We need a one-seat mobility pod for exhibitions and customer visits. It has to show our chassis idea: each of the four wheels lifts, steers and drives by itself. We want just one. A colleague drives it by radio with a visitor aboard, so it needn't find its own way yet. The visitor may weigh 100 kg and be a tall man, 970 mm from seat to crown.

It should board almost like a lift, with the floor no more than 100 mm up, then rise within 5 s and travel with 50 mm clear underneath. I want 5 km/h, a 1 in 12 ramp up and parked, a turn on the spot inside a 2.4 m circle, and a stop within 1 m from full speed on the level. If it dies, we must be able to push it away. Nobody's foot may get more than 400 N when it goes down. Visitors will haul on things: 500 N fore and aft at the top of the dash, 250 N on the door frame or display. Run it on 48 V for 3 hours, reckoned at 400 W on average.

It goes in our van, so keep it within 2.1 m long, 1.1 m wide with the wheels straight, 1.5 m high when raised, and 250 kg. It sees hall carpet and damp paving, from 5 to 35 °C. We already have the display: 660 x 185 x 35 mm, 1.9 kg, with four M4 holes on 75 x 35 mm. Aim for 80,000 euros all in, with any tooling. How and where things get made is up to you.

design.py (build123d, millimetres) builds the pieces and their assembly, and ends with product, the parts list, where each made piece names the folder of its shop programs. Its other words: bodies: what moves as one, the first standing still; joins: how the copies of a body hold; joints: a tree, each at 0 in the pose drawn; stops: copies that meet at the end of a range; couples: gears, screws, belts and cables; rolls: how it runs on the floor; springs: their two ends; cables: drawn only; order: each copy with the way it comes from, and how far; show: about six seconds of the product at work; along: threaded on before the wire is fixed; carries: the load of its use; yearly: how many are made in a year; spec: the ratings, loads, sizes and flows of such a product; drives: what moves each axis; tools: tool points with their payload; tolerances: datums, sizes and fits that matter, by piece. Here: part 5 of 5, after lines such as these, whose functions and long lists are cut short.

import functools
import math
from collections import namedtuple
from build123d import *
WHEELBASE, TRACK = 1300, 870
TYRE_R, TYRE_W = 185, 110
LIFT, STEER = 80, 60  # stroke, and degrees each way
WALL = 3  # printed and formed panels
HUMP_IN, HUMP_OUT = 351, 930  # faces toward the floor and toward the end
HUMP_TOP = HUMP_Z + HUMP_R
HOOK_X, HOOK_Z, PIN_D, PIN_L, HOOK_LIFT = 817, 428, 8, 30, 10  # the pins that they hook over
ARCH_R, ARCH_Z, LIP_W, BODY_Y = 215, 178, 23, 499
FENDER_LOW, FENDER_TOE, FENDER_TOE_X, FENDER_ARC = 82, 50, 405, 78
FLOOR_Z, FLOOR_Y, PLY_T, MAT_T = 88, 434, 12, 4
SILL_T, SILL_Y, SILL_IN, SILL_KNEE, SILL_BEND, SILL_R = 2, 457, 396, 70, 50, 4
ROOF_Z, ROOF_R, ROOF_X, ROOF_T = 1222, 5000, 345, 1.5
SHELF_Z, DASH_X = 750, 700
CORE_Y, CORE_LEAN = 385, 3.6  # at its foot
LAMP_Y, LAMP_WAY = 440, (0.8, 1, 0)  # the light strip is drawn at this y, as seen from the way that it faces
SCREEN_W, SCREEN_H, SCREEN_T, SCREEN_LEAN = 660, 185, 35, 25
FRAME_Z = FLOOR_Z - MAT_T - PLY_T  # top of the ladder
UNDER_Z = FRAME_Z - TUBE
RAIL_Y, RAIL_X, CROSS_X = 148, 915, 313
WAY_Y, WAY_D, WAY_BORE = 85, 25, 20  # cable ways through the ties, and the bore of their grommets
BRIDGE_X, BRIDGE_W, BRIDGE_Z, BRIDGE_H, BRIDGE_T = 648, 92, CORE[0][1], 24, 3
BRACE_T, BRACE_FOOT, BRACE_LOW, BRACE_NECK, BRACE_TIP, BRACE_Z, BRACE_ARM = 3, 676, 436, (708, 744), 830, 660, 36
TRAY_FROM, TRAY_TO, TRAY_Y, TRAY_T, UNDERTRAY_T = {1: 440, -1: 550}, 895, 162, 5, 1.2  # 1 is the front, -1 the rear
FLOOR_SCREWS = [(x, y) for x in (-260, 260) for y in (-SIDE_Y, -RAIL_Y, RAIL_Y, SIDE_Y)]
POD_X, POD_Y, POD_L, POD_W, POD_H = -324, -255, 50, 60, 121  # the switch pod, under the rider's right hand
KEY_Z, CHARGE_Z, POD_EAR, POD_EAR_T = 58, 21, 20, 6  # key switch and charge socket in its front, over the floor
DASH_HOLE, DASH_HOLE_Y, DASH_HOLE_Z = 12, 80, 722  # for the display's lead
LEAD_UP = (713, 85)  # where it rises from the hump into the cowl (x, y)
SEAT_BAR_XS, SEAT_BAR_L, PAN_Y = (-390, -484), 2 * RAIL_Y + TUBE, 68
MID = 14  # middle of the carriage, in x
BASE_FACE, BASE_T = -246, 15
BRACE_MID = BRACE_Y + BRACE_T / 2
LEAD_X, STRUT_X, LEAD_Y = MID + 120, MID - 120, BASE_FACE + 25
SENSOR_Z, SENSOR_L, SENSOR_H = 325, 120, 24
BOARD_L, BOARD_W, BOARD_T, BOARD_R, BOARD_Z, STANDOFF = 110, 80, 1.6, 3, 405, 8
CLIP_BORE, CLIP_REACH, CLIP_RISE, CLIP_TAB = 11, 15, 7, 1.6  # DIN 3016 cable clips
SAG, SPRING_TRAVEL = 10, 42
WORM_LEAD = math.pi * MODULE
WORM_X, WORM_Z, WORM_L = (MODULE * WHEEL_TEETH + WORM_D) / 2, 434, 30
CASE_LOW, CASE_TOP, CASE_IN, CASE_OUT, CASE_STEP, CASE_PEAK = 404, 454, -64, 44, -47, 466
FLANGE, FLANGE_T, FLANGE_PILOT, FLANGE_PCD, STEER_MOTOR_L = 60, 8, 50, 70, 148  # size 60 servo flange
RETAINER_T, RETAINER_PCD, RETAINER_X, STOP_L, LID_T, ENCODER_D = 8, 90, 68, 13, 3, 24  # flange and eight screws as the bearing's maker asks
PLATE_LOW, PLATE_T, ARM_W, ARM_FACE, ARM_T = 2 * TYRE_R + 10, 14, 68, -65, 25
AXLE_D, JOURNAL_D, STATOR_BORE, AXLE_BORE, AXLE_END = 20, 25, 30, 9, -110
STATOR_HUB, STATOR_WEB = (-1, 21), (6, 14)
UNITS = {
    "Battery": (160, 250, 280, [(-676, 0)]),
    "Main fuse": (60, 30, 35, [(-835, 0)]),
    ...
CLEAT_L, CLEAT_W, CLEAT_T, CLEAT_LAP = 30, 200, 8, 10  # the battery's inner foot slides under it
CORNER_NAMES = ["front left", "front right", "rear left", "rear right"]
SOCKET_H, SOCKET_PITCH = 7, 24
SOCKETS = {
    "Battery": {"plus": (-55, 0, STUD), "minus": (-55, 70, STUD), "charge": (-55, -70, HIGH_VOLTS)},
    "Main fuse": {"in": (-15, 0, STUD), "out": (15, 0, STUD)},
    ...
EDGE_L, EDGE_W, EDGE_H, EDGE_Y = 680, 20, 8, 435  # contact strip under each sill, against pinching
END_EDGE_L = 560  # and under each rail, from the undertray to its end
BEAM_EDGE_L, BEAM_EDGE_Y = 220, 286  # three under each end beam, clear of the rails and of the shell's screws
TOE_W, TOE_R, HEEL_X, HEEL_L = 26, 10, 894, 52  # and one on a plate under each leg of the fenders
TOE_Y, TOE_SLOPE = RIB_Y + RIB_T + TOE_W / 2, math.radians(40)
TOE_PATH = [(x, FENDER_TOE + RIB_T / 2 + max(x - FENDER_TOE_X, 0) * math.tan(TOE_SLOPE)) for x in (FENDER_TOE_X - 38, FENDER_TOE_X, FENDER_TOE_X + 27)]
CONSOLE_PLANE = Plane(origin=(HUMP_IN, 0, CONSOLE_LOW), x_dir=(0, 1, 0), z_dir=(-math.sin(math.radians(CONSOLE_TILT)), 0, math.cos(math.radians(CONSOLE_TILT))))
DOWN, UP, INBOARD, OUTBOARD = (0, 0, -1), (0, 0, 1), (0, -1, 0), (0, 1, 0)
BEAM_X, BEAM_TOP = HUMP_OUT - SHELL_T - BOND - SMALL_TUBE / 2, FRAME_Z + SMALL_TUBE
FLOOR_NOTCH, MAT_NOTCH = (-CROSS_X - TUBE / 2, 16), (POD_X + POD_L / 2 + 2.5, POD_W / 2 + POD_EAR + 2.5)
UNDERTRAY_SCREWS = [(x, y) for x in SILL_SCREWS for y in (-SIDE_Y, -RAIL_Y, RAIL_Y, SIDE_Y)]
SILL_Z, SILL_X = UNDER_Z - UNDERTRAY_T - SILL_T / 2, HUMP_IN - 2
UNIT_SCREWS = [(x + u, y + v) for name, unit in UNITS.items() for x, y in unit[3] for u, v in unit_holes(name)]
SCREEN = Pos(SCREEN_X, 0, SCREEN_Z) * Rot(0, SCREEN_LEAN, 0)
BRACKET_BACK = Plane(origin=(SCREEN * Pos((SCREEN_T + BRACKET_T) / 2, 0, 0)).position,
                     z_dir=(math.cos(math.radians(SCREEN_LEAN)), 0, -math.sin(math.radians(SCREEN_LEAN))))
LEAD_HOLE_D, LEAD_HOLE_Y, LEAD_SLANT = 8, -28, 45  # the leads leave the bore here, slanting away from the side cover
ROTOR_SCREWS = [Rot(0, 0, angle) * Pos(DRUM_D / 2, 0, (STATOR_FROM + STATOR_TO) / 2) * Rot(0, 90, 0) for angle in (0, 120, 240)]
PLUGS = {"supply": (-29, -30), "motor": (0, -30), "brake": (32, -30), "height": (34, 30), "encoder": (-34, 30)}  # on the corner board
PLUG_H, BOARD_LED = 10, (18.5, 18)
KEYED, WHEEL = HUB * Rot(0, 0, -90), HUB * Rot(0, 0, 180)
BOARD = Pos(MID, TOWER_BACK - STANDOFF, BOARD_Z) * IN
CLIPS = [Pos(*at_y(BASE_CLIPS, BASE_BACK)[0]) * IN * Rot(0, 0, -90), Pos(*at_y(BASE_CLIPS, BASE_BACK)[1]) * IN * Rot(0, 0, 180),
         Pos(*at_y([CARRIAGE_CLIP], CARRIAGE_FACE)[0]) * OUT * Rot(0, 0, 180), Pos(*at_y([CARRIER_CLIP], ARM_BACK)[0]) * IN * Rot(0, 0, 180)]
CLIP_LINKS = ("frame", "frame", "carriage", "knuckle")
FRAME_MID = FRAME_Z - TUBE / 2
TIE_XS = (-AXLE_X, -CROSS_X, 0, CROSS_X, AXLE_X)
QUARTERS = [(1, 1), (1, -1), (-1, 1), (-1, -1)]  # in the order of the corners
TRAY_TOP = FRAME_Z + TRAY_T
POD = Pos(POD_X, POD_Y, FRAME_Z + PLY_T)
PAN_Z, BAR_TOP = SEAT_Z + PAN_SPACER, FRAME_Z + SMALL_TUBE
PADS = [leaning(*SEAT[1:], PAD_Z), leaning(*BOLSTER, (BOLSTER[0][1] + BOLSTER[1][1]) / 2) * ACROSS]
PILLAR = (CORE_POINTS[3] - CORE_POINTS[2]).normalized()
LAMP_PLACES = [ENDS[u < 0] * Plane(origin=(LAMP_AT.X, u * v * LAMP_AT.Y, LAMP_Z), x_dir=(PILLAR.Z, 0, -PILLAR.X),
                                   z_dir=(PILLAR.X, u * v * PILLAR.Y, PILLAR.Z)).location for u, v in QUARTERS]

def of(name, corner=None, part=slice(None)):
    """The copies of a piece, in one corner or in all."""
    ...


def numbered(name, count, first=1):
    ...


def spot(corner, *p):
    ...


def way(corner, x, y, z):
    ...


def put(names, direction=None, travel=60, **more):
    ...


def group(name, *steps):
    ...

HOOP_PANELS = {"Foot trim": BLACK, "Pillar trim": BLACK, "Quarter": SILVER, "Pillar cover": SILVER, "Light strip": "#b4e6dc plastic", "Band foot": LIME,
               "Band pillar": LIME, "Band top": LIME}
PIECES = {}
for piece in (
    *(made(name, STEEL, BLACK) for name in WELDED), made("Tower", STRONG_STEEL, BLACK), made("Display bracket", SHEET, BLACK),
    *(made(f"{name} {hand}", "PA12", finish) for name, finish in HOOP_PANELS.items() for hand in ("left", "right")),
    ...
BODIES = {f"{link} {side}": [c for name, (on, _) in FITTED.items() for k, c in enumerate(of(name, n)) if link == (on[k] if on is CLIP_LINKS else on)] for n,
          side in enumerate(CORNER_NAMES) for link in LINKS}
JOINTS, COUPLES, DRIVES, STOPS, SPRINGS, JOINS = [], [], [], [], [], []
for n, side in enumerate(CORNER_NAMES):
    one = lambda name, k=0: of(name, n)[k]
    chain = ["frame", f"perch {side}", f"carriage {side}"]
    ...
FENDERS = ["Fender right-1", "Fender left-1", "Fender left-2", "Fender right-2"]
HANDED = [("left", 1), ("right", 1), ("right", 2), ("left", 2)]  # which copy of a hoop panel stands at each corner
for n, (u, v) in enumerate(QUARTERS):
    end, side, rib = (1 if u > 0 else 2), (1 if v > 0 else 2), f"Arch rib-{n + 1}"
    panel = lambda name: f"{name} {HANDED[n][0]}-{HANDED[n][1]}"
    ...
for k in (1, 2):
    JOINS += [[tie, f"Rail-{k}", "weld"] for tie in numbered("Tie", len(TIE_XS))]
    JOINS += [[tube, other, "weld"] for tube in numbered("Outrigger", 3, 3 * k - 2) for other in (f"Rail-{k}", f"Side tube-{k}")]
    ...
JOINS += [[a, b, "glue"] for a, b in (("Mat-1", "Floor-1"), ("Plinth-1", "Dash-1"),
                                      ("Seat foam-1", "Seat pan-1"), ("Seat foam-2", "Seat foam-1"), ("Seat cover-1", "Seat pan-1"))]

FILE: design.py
# ---------------------------------------------------------------- order of assembly
def corner_steps(n):
    """A corner is built on the bench: hub motor, steering head, carriage, and all of it on the base."""
    out, back, fore, aft = way(n, *OUTBOARD), way(n, *INBOARD), way(n, 1, 0, 0), way(n, -1, 0, 0)
    tag = lambda name: f"{name} {CORNER_NAMES[n]}"
    bench = lambda name, *steps: group(tag(name), *steps)

    def fit(names, direction=None, travel=60, part=slice(None), **more):
        return put([c for name in names.split(" + ") for c in (["@" + tag(name[1:])] if name[0] == "@" else of(name, n, part))], direction, travel, **more)

    first, second = slice(0, 1), slice(1, 2)
    return [
        bench("axle", fit("Axle"), fit("Key", UP, part=second), fit("Hub stator", out, 80)),
        bench("side cover", fit("Side cover"), fit("Hub bearing inner + Hub bearing outer", out, part=first)),
        # The anvil stands in the drum's bore: under the outboard bearing's inner ring for the axle, then under the axle's end for the side cover's bearing.
        bench("hub motor", fit("Motor drum"), fit("Magnet rotor", back),
              *(fit("Rotor screw, thread lock", way(n, *Plane(WHEEL * at).z_dir), 20, slice(k, k + 1)) for k, at in enumerate(ROTOR_SCREWS)),
              fit("Hub bearing inner + Hub bearing outer", back, 80, second), fit("@axle", back, 100), fit("@side cover", back, 120),
              fit("Side cover screw, thread lock", back), fit("Brake + Brake disc", back, 80), fit("Shoulder washer", back), fit("Key", UP, 100, first)),
        bench("worm", fit("Worm"), fit("Worm bearing inner + Worm bearing outer", back)),
        bench("knuckle", fit("Wheel carrier"), fit("Carrier dowel", UP), fit("Turning plate", UP), fit("Carrier screw", UP)),
        # The throated wheel goes in first, and the worm is screwed in past it. Its tip is pressed home against an anvil under the tip bearing's
        # inner ring, while the free wheel rolls along with it; then the end cap closes the anvil's way.
        bench("steering head", fit("Steering case"), fit("Tip bearing inner + Tip bearing outer", back, 130),
              fit("Slewing ring + Slewing inner ring", DOWN), fit("Bearing retainer", DOWN), fit("Retainer screw", DOWN), fit("Steering stop", DOWN),
              fit("Steering stop screw", DOWN), fit("@knuckle", DOWN), fit("Worm wheel", UP), fit("Worm wheel dowel", UP, 80), fit("Worm wheel screw", UP, 80),
              fit("@worm", back, 110, lead=WORM_LEAD, at=spot(n, WORM_X, 0, WORM_Z)), fit("End cap", out, 20),
              fit("Steering motor + Steering motor shaft", back), fit("Steering motor screw", back, 180),
              fit("Encoder magnet", UP), fit("Gear lid", UP), fit("Lid screw", UP), fit("Steering encoder", UP), fit("Encoder screw", UP)),
        bench("carriage", fit("Carriage"), fit("Yoke", DOWN), fit("Yoke screw", DOWN), fit("Height magnet", back), fit("Cheek", aft, part=first),
              fit("Cheek dowel", aft, part=slice(0, 2)), fit("Cheek screw", aft, part=slice(0, 3)),
              fit("@steering head", fore, 160), fit("Cheek dowel", aft, part=slice(2, 4)), fit("Cheek screw", aft, part=slice(3, 6)),
              fit("Cheek", fore, part=second), fit("Cheek dowel", fore, part=slice(4, 8)), fit("Cheek screw", fore, part=slice(6, 12)),
              fit("Damper + Damper rod", UP, 330), fit("Damper nut", DOWN)),
        bench("jack", fit("Spring seat"), fit("Buffer", UP), fit("Spring", UP), fit("Spring perch", UP), fit("Guide stud, thread lock", UP, 130),
              fit("Lead screw + Lead nut", UP, 170), fit("Lead nut screw", UP, 100), fit("Screw support + Support bearings", UP, 80),
              fit("Lock nut, thread lock", UP)),
        bench("lift motor", fit("Motor mount"), fit("Lift motor + Lift motor shaft", UP), fit("Lift motor screw", DOWN)),
        # The first rail is screwed down against its pins, the second once the carriage has run along both; the spring's seat after the screw's support.
        bench("corner", fit("Corner base"), fit("Tower dowel", back), fit("Datum pin", out), fit("Guide rail", out), fit("Rail screw", out),
              fit("Guide block", UP, 260), fit("Bump stop", out), fit("Bump stop screw", out),
              fit("Height sensor", out), fit("Sensor screw", out), fit("@carriage", out), fit("Block screw", out, 30), fit("@jack", fore, 160),
              fit("Support screw", out), fit("Spring seat screw", DOWN), fit("Coupling", UP, 230), fit("@lift motor", UP, 200),
              fit("Coupling screw, thread lock", out, 30), fit("Strut seat", UP), fit("Mount screw", out, 80), fit("Rod nut", UP),
              fit("Lift guard", out, 90), fit("Guard screw, thread lock", out, 30), fit("@hub motor", out, 120),
              fit("Axle washer", back, 30), fit("Axle nut, thread lock", back, 30), fit("Axle grommet", back, 20), fit("Brake screw", back, 45),
              *(fit(name, toward, 25, part) for name in ("Cable clip", "Clip screw") for toward,
                part in ((back, slice(0, 2)), (out, slice(2, 3)), (back, slice(3, 4))))),
        fit("Standoff", back), fit("Corner board", back), fit("Board cover", back), fit("Board screw", back),
        fit("@corner", path=[way(n, 0, 10, 0), [0, 0, -490]]), fit("Tower washer", back), fit("Tower bolt", back),
        put(f"Splash plate {HANDED[n][0]}-{HANDED[n][1]}", path=[way(n, 0, -100, 0), [0, 0, 30], [QUARTERS[n][0] * 460, 0, 0]]),
        fit("Splash plate screw", back),
        fit("Rim + Tyre", out, 150), fit("Wheel bolt, thread lock", out), fit("Wheel cover", out), fit("Wheel cover screw, thread lock", out),
        fit("Hub cap", out),
    ]


def tray_steps(end, tray):
    units = [f"{name}-{k + 1}" for name, unit in UNITS.items() for k, (x, _) in enumerate(unit[3]) if end * x > 0 and name != "Battery"]
    screws = [f"Unit screw, thread lock-{k + 1}" for k, (x, _) in enumerate(UNIT_SCREWS) if end * x > 0 and k > 1]
    cleat = [put("Battery cleat-1", UP), put(numbered("Cleat screw, thread lock", 2), UP)] if end < 0 else []
    return [group(tray.lower(), put(f"{tray}-1"), put(units, UP, 200), put(screws, UP, 200), *cleat),
            put("@" + tray.lower(), path=[[0, 0, 35], [end * 560, 0, 0]]), put(numbered("Tray screw", 4, 3 - 2 * end), UP)]


def panel_steps(n):
    u, v = QUARTERS[n]
    ways = {"Pillar trim": (0, -v, 0), "Quarter": (0.5 * u, v, 0.1), "Pillar cover": (0.4 * u, v, 0.5), "Light strip": (LAMP_WAY[0] * u, v, 0)}
    copy = lambda name: f"{name} {HANDED[n][0]}-{HANDED[n][1]}"
    steps = {name: put(copy(name), ways.get(name, (0, v, 0)), 150) for name in HOOP_PANELS}
    return {**steps, "Foot trim": put(copy("Foot trim"), path=[[0, -90 * v, 0], [0, 0, 60], [-500 * u, 0, 0]])}


def at_braces(name, corners=range(4)):
    return [put(numbered(name, 2, 2 * n + 1), (0, -QUARTERS[n][1], 0), 25) for n in corners]


PULL = CONSOLE_PLANE.z_dir * 280
ORDER = [
    put("Rail-1"), put(numbered("Tie", len(TIE_XS)), INBOARD), put("Rail-2", INBOARD), put(numbered("Outrigger", 6), UP), put("Side tube-1", OUTBOARD),
    put("Side tube-2", INBOARD),
    put(numbered("End beam", 2), UP), put(numbered("Seat bar", 2), UP), put(of("Tower"), UP, 80),
    put(numbered("Bridge", 2), UP),
    put(["Arch rib-1", "Arch rib-3"], OUTBOARD), put(["Arch rib-2", "Arch rib-4"], INBOARD), put(["Shell pin-1", "Shell pin-3"], OUTBOARD),
    put(["Shell pin-2", "Shell pin-4"], INBOARD),
    *(put([f"{name}-{n + 1}" for name in ("Cowl brace", "Toe plate", "Heel plate")], (0, v, 0)) for n, (_, v) in enumerate(QUARTERS)),
    put(numbered("Sill rib", 3), OUTBOARD), put(numbered("Sill rib", 3, 4), INBOARD),
    group("cage", put("Hoop core-1"), put(numbered("Roof bow", 2), INBOARD), put("Hoop core-2", INBOARD),
          *(put(f"Core plate-{n + 1}", (0, v * round(math.tan(math.radians(CORE_LEAN)), 4), -1), 50) for n, (_, v) in enumerate(QUARTERS))),
    put("@cage", UP, 80), put(numbered("Tie grommet", 9), (1, 0, 0)),
    put(numbered("Rail plug", 2), (1, 0, 0)), put(numbered("Rail plug", 2, 3), (-1, 0, 0)),
    *(step for n in range(4) for step in corner_steps(n)), *tray_steps(1, "Front tray"), *tray_steps(-1, "Battery tray"),
    put("Undertray-1", DOWN), put(numbered("Sill", 2)[0], OUTBOARD, 80), put(numbered("Sill", 2)[1], INBOARD, 80),
    put(numbered("Undertray screw", len(UNDERTRAY_SCREWS)), DOWN), put(numbered("Contact strip", 2) + numbered("End strip", 4), DOWN, 20),
    put(numbered("Beam strip", 6) + numbered("Toe strip", 4) + numbered("Heel strip", 4), DOWN, 20),
    *(step for n, (_, v) in enumerate(QUARTERS) for step in (
        group(f"fender {CORNER_NAMES[n]}", put(FENDERS[n]), put(numbered("Fender post", 4, 4 * n + 1), (0, -v, 0), 90)),
        put(f"@fender {CORNER_NAMES[n]}", (0, v, 0), 100), put(numbered("Post screw, thread lock", 4, 4 * n + 1), (0, -v, 0), 30))),
    *(put(name, path=[[u * PULL.X, 0, PULL.Z], [0, -1000, 0]]) for name, u in (("Console-1", 1), ("Seat-1", -1))),
    *(step for k, u in ((1, 1), (2, -1)) for step in (
        group(f"deck {k}", put(f"Deck-{k}"), put(f"Shell seal-{k}", (-0.5 * u, 0, -1), 20)), put(f"@deck {k}", (u, 0, 0.1), 140))),
    put("Floor-1", path=[[0, 0, 330], [0, -1000, 0]]), put(numbered("Floor screw", len(FLOOR_SCREWS)), UP), put("Mat-1", path=[[0, 0, 330], [0, -1000, 0]]),
    group("switch pod", put("Switch pod-1"), put("Stop button-1", UP), put("Panel nut-1", DOWN, 130), put(["Key switch-1", "Charge socket-1"], (1, 0, 0)),
          put(numbered("Panel nut", 2, 2), (-1, 0, 0))),
    put("@switch pod", UP), put(numbered("Pod screw", 2), UP, 160),
    group("cushion", put("Seat pan-1"), put(numbered("Tee nut", 4), UP), put("Seat foam-1", UP), put("Seat foam-2", UP),
          put("Seat cover-1", UP, 80)),
    put(numbered("Pan spacer", 4), UP), put("@cushion", path=[[0, 0, 60], [320, 0, 0]]), put(numbered("Pan screw, nylon patch", 4), DOWN, 110),
    *(put(f"Lamp-{n + 1}", (round(u * PILLAR.Z, 3), 0, round(-PILLAR.X, 3)), 40) for n, (u, _) in enumerate(QUARTERS)),
    put("Rail trim-1", (0, -0.6, -1), 120), put("Rail trim-2", (0, 0.6, -1), 120),
    *(panel_steps(n)[name] for name in ("Foot trim", "Pillar trim", "Quarter", "Pillar cover") for n in range(4)),
    put("Roof rail-1", (0, 0.7, 1), 120), put("Roof rail-2", (0, -0.7, 1), 120),
    *(panel_steps(n)[name] for name in ("Light strip", "Band foot", "Band pillar", "Band top") for n in range(4)),
    group("backrest", put("Backrest-1"), *at_braces("Brace insert", (2, 3))), put("@backrest", UP, 260),
    group("dash", put("Dash-1"), put(["Dash grommet-1", *numbered("Bracket insert", 4)], (-1, 0, 0), 20), *at_braces("Brace insert", (0, 1))),
    put("@dash", UP, 260), *at_braces("Brace washer"), *at_braces("Brace screw, thread lock"),
    put("Cowl-1", (1, 0, 0), 200), put("Cowl-2", (-1, 0, 0), 200), put("Plinth-1", UP, 100),
    *(put(f"Back {layer}-{k + 1}", Plane(pad).z_dir, 40) for k, pad in enumerate(PADS) for layer in ("foam", "cover")),
    put("Header-1", (1, 0, 0), 150), put("Header-2", (-1, 0, 0), 150), put("Roof-1", UP), put("Headliner-1", DOWN, 100),
    put("Display bracket-1", (-1, 0, 0)), put(numbered("Bracket screw", 4), path=[[-30, 0, 0], [0, 0, -60], [-400, 0, 0]]),
    put("Display-1", path=[[round(c, 2) for c in BRACKET_BACK.z_dir * -60], [-470, 0, 0], [0, -1000, 0]]),
    put(numbered("Display screw", 4), BRACKET_BACK.z_dir, 30),
    # The battery goes in from the open end, over the wheel drivers, and slides under its cleat.
    put("Battery-1", path=[[-CLEAT_LAP - 2, 0, 0], [0, 0, 55], [-400, 0, 0]]),
    put(numbered("Unit screw, thread lock", 2), path=[[0, 0, 60], [-300, 0, 0]]),
    *(step for k, u in ((1, 1), (2, -1)) for step in (
        group(f"end shell {k}", put(f"End shell-{k}"), put(numbered("Shell hanger", 2, 2 * k - 1), (-u, 0, -0.4), 150)),
        put(f"@end shell {k}", path=[[0, 0, HOOK_LIFT], [u * 200, 0, 0]]), put(numbered("Shell screw, thread lock", 2, 2 * k - 1), DOWN, 50))),
]


def put_in(steps):
    return [c for step in steps for c in (put_in(step["steps"]) if "group" in step else step["put"]) if c[0] != "@"]


BODIES["frame"] = sorted(set(put_in(ORDER)).difference(*BODIES.values()))

# ---------------------------------------------------------------- wiring
# Battery 48 V, 30 Ah -> main fuse 60 A -> pole A of two contactors in series -> drive block; the return goes straight to that block; both 16 mm2.
# Drive rail 48 V, 60 A: four wheel drivers (15 A fuses, 25 A peak for 2 s) and four steering motors (7.5 A), 2 x 1.5 mm2 with CAN, and the brake chopper,
# which takes what the motors feed back when the battery is full or cut off.
# Control rail 24 V, 25 A: from before the contactors through the control fuse (20 A) and the converter, which the key enables, to the control block.
# It stays on through a stop, and feeds the safety relay (1 A) and the main controller (3 A), and that the display and the four lamps (2 x 0.5 mm2).
# Corner rail 24 V, 25 A: from the control block through pole B of both contactors and the raise relay's resting contact (3 x 2.5 mm2), and back to the
# four corner boards (7.5 A; 2 x 1.5 mm2 with CAN, the RUN wire and the release loop). RUN is taken straight from pole B.
# Each corner board feeds its brake (0.9 A; two more cores for the release's switch), its lift motor and that motor's encoder (H-bridge, 5 A, 10 A peak),
# its height sensor and its steering encoder (3.3 V). The main controller keeps the four lifts under 20 A together.
# Each wheel driver feeds its hub stator (three phases, Hall sensors and thermistor) through the hollow axle; the plug's housing goes on after threading.
# The stop button has four cores of 0.25 mm2, two for each channel, and the key switch three.
# Stop: the button or the radio opens the safety relay, and so both contactors. Pole A cuts the drives from the battery. Pole B cuts the brakes' coils
# from every source, whatever the motors feed back, so the brakes close; screws and worms hold. The relay tells the controller, which disables the drivers.
# Each coil is clamped at 42 V, so a brake closes in 0.05 s: from 6 km/h the pod stops in 0.8 m, and in 2 m down 7 degrees.
# Freewheel: the switches of the four hand releases are in series, through boards and control block, on the safety relay's guard input.
# While any release is off its home, the contactors stay open and the pod cannot be driven.
# Pinching: contact strips lie under sills, rails, end beams and both legs of each fender. Those of each side are one loop (four cores) with an end resistor,
# which goes to the main controller and not to the safety relay. A pressed or broken loop stops the kneeling and raises all four lifts.
# After a stop the controller does so through the raise relay, which feeds the boards from the control rail while a strip is pressed or the radio's
# raise key is held. RUN is then dead, so the brakes stay shut and the lifts can only rise.
# The charge socket goes straight to the battery's fused charge port, whose protection board shuts the output while a plug is in.
def terminal(name, socket, k=0):
    """The top of a socket on a unit's copy."""
    (u, v), (x, y, _) = UNITS[name][3][k], SOCKETS[name][socket]
    return [u + x, v + y, TRAY_TOP + UNITS[name][2] + SOCKET_H]


def cable(d, colour, *through):
    return {"d": d, "finish": f"{colour} rubber", "through": [p if isinstance(p[0], str) else ["frame", list(p[0]), list(p[1])] for p in through]}


def jumper(d, colour, a, b):
    """An arch between two terminals."""
    run = (Vector(*b) - Vector(*a))
    return cable(d, colour, (a, UP), ([(a[0] + b[0]) / 2, (a[1] + b[1]) / 2, max(a[2], b[2]) + 25 + 3 * d],
                                      [round(c, 2) for c in Vector(run.X, run.Y).normalized()]), (b, DOWN))


FORWARD, BACKWARD = (1, 0, 0), (-1, 0, 0)
BAY_Z = 215  # where the cables run, above the front tray's units


def under_floor(side, lane):
    """From the front tray through the three ties. side: which hole; lane: its place there, whole for the thick cables and between those for the thin."""
    r, angle = 5 if lane == int(lane) else 7.9, lane * 2 * math.pi / 3
    u, w = r * math.cos(angle), r * math.sin(angle)
    y, z = side * WAY_Y + u, FRAME_MID + w
    return [([510, y + u, BAY_Z + 2 * w], BACKWARD), ([TRAY_FROM[1] - 25 - w, y + u, 125], DOWN), ([CROSS_X + 45, y, z], BACKWARD),
            ([-CROSS_X - 45, y, z], BACKWARD)]


def under_seat(y):
    """Under the seat's bars, and up between its shell and the tray."""
    return [([-500, y, FRAME_MID + 4], (-1, 0, 0.2)), ([-TRAY_FROM[-1] - 2, y, TRAY_TOP + 17], (-1, 0, 1))]


def past_battery(side, z):
    """From under the seat along the battery's side."""
    y = side * (TRAY_Y - 20)
    return [*under_seat(side * (38 + 0.45 * z)), ([-605, y, z], BACKWARD), ([-750, y, z], BACKWARD)]

def corner_cables(n):
    side, (u, v) = CORNER_NAMES[n], QUARTERS[n]

    def on(link, point, direction):
        return [link if link == "frame" else f"{link} {side}", spot(n, *point), way(n, *direction)]

    def plug(name, direction=INBOARD):
        return on("frame", tuple((BOARD * Pos(*PLUGS[name], BOARD_T + PLUG_H)).position), direction)

    def clip(k, shift, direction):
        """In a clip's loop, beside its middle."""
        return on(CLIP_LINKS[k], tuple((CLIPS[k] * Pos(CLIP_REACH + shift, 0, CLIP_RISE)).position), direction)

    def to_knuckle(shift):
        """From clip to clip: a hanging loop round the damper takes up the lift, and an arch between the cheeks takes up the steering."""
        return [clip(0, shift, BACKWARD), on("frame", (shift - 155, -245, 335), (0, 0.4, -1)), on("frame", (shift - 145, -204, 235), (0.4, 0.4, -1)),
                on("carriage", (-65, -188, 192 + shift), FORWARD),
                clip(2, shift, UP), on("carriage", (-shift, -190, 305), (0, 0.15, 1)), on("carriage", (4 - shift, -152, 345), OUTBOARD),
                on("knuckle", (8 - shift, -112, 318), (0, 0.45, -1)), clip(3, shift, DOWN)]

    def to_carriage(shift):
        """From a clip on the base in an arch over the cheek, which grows slack as the frame rises."""
        return [clip(1, shift, UP), on("frame", (106 - shift, -268, 405), UP), on("frame", (102 - shift, -238, 452), OUTBOARD)]

    def up_hoop():
        """Round the cowl's brace, along the bridge, through the slot round the hoop's core, and up inside the quarter."""
        points = [((730, 125, 400), UP), ((BRACE_NECK[1] + 10, BRACE_MID, BRIDGE_Z), OUTBOARD), ((706, 350, 488), OUTBOARD),
                  ((706, 376, 515), UP), ((750, 322, 620), UP)]
        foot = (LAMP_PLACES[n] * Pos(22, 0, -15)).position
        return [([u * x, v * y, z], [u * a, v * b, c]) for (x, y, z), (a, b, c) in points] + [(list(foot), [u * PILLAR.X, v * PILLAR.Y, PILLAR.Z])]

    back, rear = BOARD.position.Y - 45, u < 0
    axle_way = [on("knuckle", (0, y, TYRE_R + z), (0, 1, rise)) for y, z, rise in (
        (AXLE_END - 4, 0, 0), (LEAD_HOLE_Y - 9, 0, 0), (LEAD_HOLE_Y + 7, 7, 1), (LEAD_HOLE_Y + 18, 18, 1), (STATOR_WEB[0], STATOR_WEB[0] - LEAD_HOLE_Y, 1))]
    return [
        cable(7, "grey", (terminal("Control block", f"board {side}"), UP),
              *([*under_floor(v, 0), *under_seat(v * 70), ([-578, v * 70, 190], UP), ([-585, v * 70, 350], UP)] if rear else
                [on("frame", (MID + PLUGS["supply"][0], back - 25, 330), UP)]), plug("supply", OUTBOARD)),
        cable(7, "orange", (terminal("Drive block", f"steering {side}"), UP),
              *([*under_floor(v, 1), *past_battery(v, 110)[:2 if v > 0 else 3]] if rear else []),
              *([([-566, 118, 135], (0.2, 1, 1))] if rear and v > 0 else [([650, -20, BAY_Z], (-1, -1, 0))] if v < 0 < u else []),
              on("frame", (106, -290, 180), (0, 0.3, 1)), *to_carriage(-1.7), on("carriage", (98, -200, 437), (-0.6, 1, -0.3)),
              on("carriage", (WORM_X + 28.5, CASE_IN - STEER_MOTOR_L + 25, WORM_Z), BACKWARD)),
        cable(5, "black", plug("motor"), on("frame", (52, back + 4, 385), FORWARD), on("frame", (104, -275, 385), (0.4, 1, 0)),
              on("frame", (LEAD_X - 10, LEAD_Y - 17.3, 385), (0.5, 0.87, 0))),
        cable(3, "black", plug("height"), on("frame", (66, back + 12, 432), FORWARD), on("frame", (98, -268, 428), OUTBOARD),
              on("frame", (80, -250, 418), BACKWARD), on("frame", (MID, BASE_FACE + 10, SENSOR_Z + SENSOR_L / 2), DOWN)),
        cable(3, "black", plug("encoder"), on("frame", (20, back - 6, 415), (1, 0, -0.4)), on("frame", (88, -298, 300), DOWN),
              on("frame", (96, -283, 222), (1, 1, 0)), *to_carriage(3.5), on("carriage", (70, -170, 467), (-0.6, 1, 0)),
              on("carriage", (5, -64, 470), OUTBOARD), on("carriage", (0, -ENCODER_D / 2, CASE_TOP + 9), OUTBOARD)),
        cable(6, "orange", (terminal("Wheel driver", "motor", n), UP), ([u * 815, v * 112, 250], (-0.3 * u, 0.2 * v, 1)),
              *([([u * 720, v * 140, 322], (-u, 0, 0.1))] if u * v > 0 else []), on("frame", (-68, -293, 342), (-0.5 * u * v, 0.1, 1)),
              *to_knuckle(2.2), on("knuckle", (2, AXLE_END - 28, TYRE_R + 22), DOWN), *axle_way),
        cable(4, "black", plug("brake"), on("frame", (10, back - 4, 392), BACKWARD), on("frame", (-62, -300, 388), (-1, 1, 0)), *to_knuckle(-3),
              on("knuckle", (6, -80, 238), OUTBOARD), on("knuckle", (6, ARM_FACE, 238), OUTBOARD)),
        cable(4, "white", (terminal("Main controller", f"lamp {side}"), UP),
              *([*under_floor(v, 0.5), *past_battery(v, 130)[:3], ([-690, v * 138, 200], UP), ([-716, v * 136, 330], UP)] if rear else []), *up_hoop()),
    ]


def to_pod(shift, end, direction):
    """From under the seat over the rail, and up through the floor's notch to a control."""
    x, y = FLOOR_NOTCH[0] - 8, POD_Y + shift
    between = sum(SEAT_BAR_XS) / 2 - shift
    return [([between, -104, FRAME_Z - 8], (0, -1, 1)), ([between, -RAIL_Y, FRAME_Z + 12], INBOARD), ([-385, y + 20, 62], (1, -0.6, -0.3)),
            ([x, y, FRAME_Z], UP), (end, direction)]


def strip_loop(v):
    """From the controller to the front rail's strip, on to the sill's and the rear rail's; branches reach the fenders' legs and the end beams."""
    x, z, sill, beam = RAIL_X - END_EDGE_L, UNDER_Z - EDGE_H / 2, SILL_Z - SILL_T / 2 - EDGE_H / 2, FRAME_Z - EDGE_H / 2
    outer, inner, side, toe = RAIL_Y + EDGE_W / 2, RAIL_Y - EDGE_W / 2, BEAM_X - EDGE_W / 2, TOE_PATH[0][0]

    def link(u, *points):
        return cable(3, "yellow", *(([u * a, v * b, c], [u * i, v * j, k]) for (a, b, c), (i, j, k) in points))

    cables = [cable(3, "yellow", (terminal("Main controller", "left strips" if v > 0 else "right strips"), UP), ([430, v * 112, 150], DOWN),
                    ([390, v * 116, 45], (-1, 0, -1)), ([x + 8, v * inner, z], (0, v, 0)))]
    for u in (1, -1):
        cables += [link(u, ((x + 8, outer, z), OUTBOARD), ((x + 8, 395, z), OUTBOARD), ((EDGE_L / 2, EDGE_Y - 4, sill), BACKWARD)),
                   link(u, ((EDGE_L / 2, EDGE_Y + 4, sill), FORWARD), ((toe - 13, TOE_Y, 35), UP), ((toe, TOE_Y, FENDER_TOE - EDGE_H / 2), FORWARD)),
                   link(u, ((side - 20, outer, z), OUTBOARD), ((side - 20, BEAM_EDGE_Y - BEAM_EDGE_L / 2 + 4, FRAME_MID), UP),
                        ((side, BEAM_EDGE_Y - BEAM_EDGE_L / 2 + 8, beam), FORWARD)),
                   link(u, ((side, BEAM_EDGE_Y + BEAM_EDGE_L / 2 - 8, beam), BACKWARD), ((HEEL_X - 5, TOE_Y - EDGE_W / 2, beam), OUTBOARD))]
    return cables + [link(v, ((side - 20, inner, z), INBOARD), ((side - 20, BEAM_EDGE_L / 2 + 4, FRAME_MID), UP), ((side, BEAM_EDGE_L / 2 - 8, beam), FORWARD))]


def contactors(socket):
    return [terminal("Contactor", socket, k) for k in (0, 1)]


POD_BACK = POD_X + POD_L / 2
CABLES = [
    cable(7, "red", (terminal("Battery", "plus"), UP), ([-790, 0, 405], BACKWARD), ([-850, 0, 330], DOWN), (terminal("Main fuse", "in"), DOWN)),
    cable(7, "red", (contactors("A1")[0], UP), *under_floor(-1, 2), *past_battery(-1, 150), ([-800, -70, 190], (-0.3, 1, 0.2)),
          (terminal("Main fuse", "out"), DOWN)),
    cable(7, "black", (terminal("Drive block", "minus"), UP), *under_floor(1, 2), *past_battery(1, 150), ([-790, 110, 250], UP),
          ([-790, 75, 375], UP), ([-760, 70, 405], FORWARD), (terminal("Battery", "minus"), DOWN)),
    *(jumper(d, colour, *contactors(socket)) for d, colour, socket in ((7, "red", "A2"), (5, "blue", "B2"))),
    jumper(7, "red", contactors("A1")[1], terminal("Drive block", "plus")),
    jumper(5, "orange", terminal("Drive block", "chopper"), terminal("Brake chopper", "supply")),
    jumper(4, "red", contactors("A1")[0], terminal("Control fuse", "in")), jumper(4, "red", terminal("Control fuse", "out"), terminal("Converter", "plus")),
    jumper(4, "black", terminal("Converter", "minus"), terminal("Drive block", "converter")),
    jumper(7, "blue", terminal("Converter", "out"), terminal("Control block", "in")),
    *(jumper(5, "blue", terminal("Control block", socket), end) for socket, end in zip(("to contactors", "from contactors"), contactors("B1"))),
    jumper(5, "grey", terminal("Control block", "controller"), terminal("Main controller", "supply")),
    jumper(3, "grey", terminal("Control block", "CAN"), terminal("Drive block", "CAN")),
    jumper(4, "grey", terminal("Control block", "relay"), terminal("Safety relay", "supply")),
    *(jumper(3, "yellow", terminal("Safety relay", f"coil {k + 1}"), end) for k, end in enumerate(contactors("coil"))),
    jumper(7, "blue", terminal("Control block", "raise"), terminal("Raise relay", "contacts")),
    jumper(4, "yellow", terminal("Main controller", "raise"), terminal("Raise relay", "coil")),
    jumper(3, "yellow", terminal("Safety relay", "stop"), terminal("Main controller", "stop")),
    *(jumper(7, "orange", terminal("Drive block", f"wheel {CORNER_NAMES[k]}"), terminal("Wheel driver", "supply", k)) for k in (0, 1)),
    *(cable(7, "orange", (terminal("Drive block", f"wheel {CORNER_NAMES[k]}"), UP), *under_floor(0, k - 1), *past_battery(QUARTERS[k][1], 175),
            (terminal("Wheel driver", "supply", k), DOWN)) for k in (2, 3)),
    cable(4, "yellow", (terminal("Safety relay", "button"), UP), *under_floor(-1, 1.5), *to_pod(8, [POD_X - 17, POD_Y + 8, POD.position.Z + KEY_Z + 8], UP),
          ([POD_X - 7, POD_Y + 6, POD.position.Z + POD_H - 34], UP)),
    cable(4, "yellow", (terminal("Converter", "key"), UP), *under_floor(-1, 2.5)[1:],
          *to_pod(0, [POD_BACK - 34, POD_Y, POD.position.Z + KEY_Z], FORWARD)),
    cable(4, "red", (terminal("Battery", "charge"), UP), ([-762, -70, 395], BACKWARD), ([-790, -80, 350], DOWN),
          *[(p, [-c for c in d]) for p, d in past_battery(-1, 130)[::-1]], *to_pod(-8, [POD_BACK - 26, POD_Y - 6, POD.position.Z + CHARGE_Z], FORWARD)),
    cable(5, "black", (terminal("Main controller", "display"), UP), ([*LEAD_UP, BRIDGE_Z - 20], UP), ([*LEAD_UP, HUMP_TOP + 20], UP),
          ([DASH_X + 40, DASH_HOLE_Y, DASH_HOLE_Z - 40], UP), ([DASH_X + WALL + 5, DASH_HOLE_Y, DASH_HOLE_Z], BACKWARD),
          ([DASH_X - 10, DASH_HOLE_Y, DASH_HOLE_Z], BACKWARD), ([600, 70, SHELF_Z - 58], (-1, 0, -0.15)),
          (list((SCREEN * Pos(SCREEN_T / 2, 70, -60)).position), list(-BRACKET_BACK.z_dir))),
    *strip_loop(1), *strip_loop(-1),
    *(c for n in range(4) for c in corner_cables(n)),
]

PIVOT = round(math.degrees(math.atan(WHEELBASE / TRACK)))


def steering(*angles):
    return {f"steer {side}": a for side, a in zip(CORNER_NAMES, angles)}


def lifts(share):
    """From kneeling (0) to riding height (1), where the springs carry the pod."""
    return {f"{joint} {side}": share * full for side in CORNER_NAMES for joint, full in (("lift", LIFT), ("spring", SAG))}


product = {
    "name": "Four-wheel-steered mobility pod",
    "yearly": 1,
    "pieces": PIECES,
    "bodies": BODIES,
    "joins": JOINS,
    "joints": JOINTS,
    "couples": COUPLES,
    "drives": DRIVES,
    "stops": STOPS,
    "springs": SPRINGS,
    "cables": CABLES,
    "rolls": {"along": [1, 0, 0], "wheels": [[f"wheel {side}", f"Tyre-{n + 1}"] for n, side in enumerate(CORNER_NAMES)]},
    "order": ORDER,
    # The cheeks' dowel holes are reamed in line with their mates, with the steering head screwed on square, and then opened to a slip fit.
    "tolerances": {"together": [["Cheek", "Carriage"], ["Cheek", "Steering case"]]},
    "show": [{"light": True, "seconds": 0.4}, {"move": lifts(1), "seconds": 1.4}, {"move": {"roll": 400}, "seconds": 1},
             {"move": steering(35, 25, -35, -25), "seconds": 0.7},
             {"move": steering(-45, -45, -45, -45), "seconds": 0.9},
             {"move": steering(-PIVOT, PIVOT, PIVOT, -PIVOT), "seconds": 1.1}, {"move": steering(0, 0, 0, 0), "seconds": 0.7},
             {"move": lifts(0), "seconds": 1.4}],
    "tools": [{"on": "Seat pan-1", "at": [sum(SEAT_BAR_XS) / 2, 0, PAN_Z + PLY_T], "payload_kg": 100}],
    "carries": [{"on": ["Seat pan-1"], "newtons": 1000}, {"on": ["Mat-1"], "newtons": 1000}],
    "spec": {"size": [2 * HUMP_OUT, 2 * BODY_Y, ROOF_Z], "grams": 200000, "volts": 48, "watts": 400, "run_hours": 3},
}
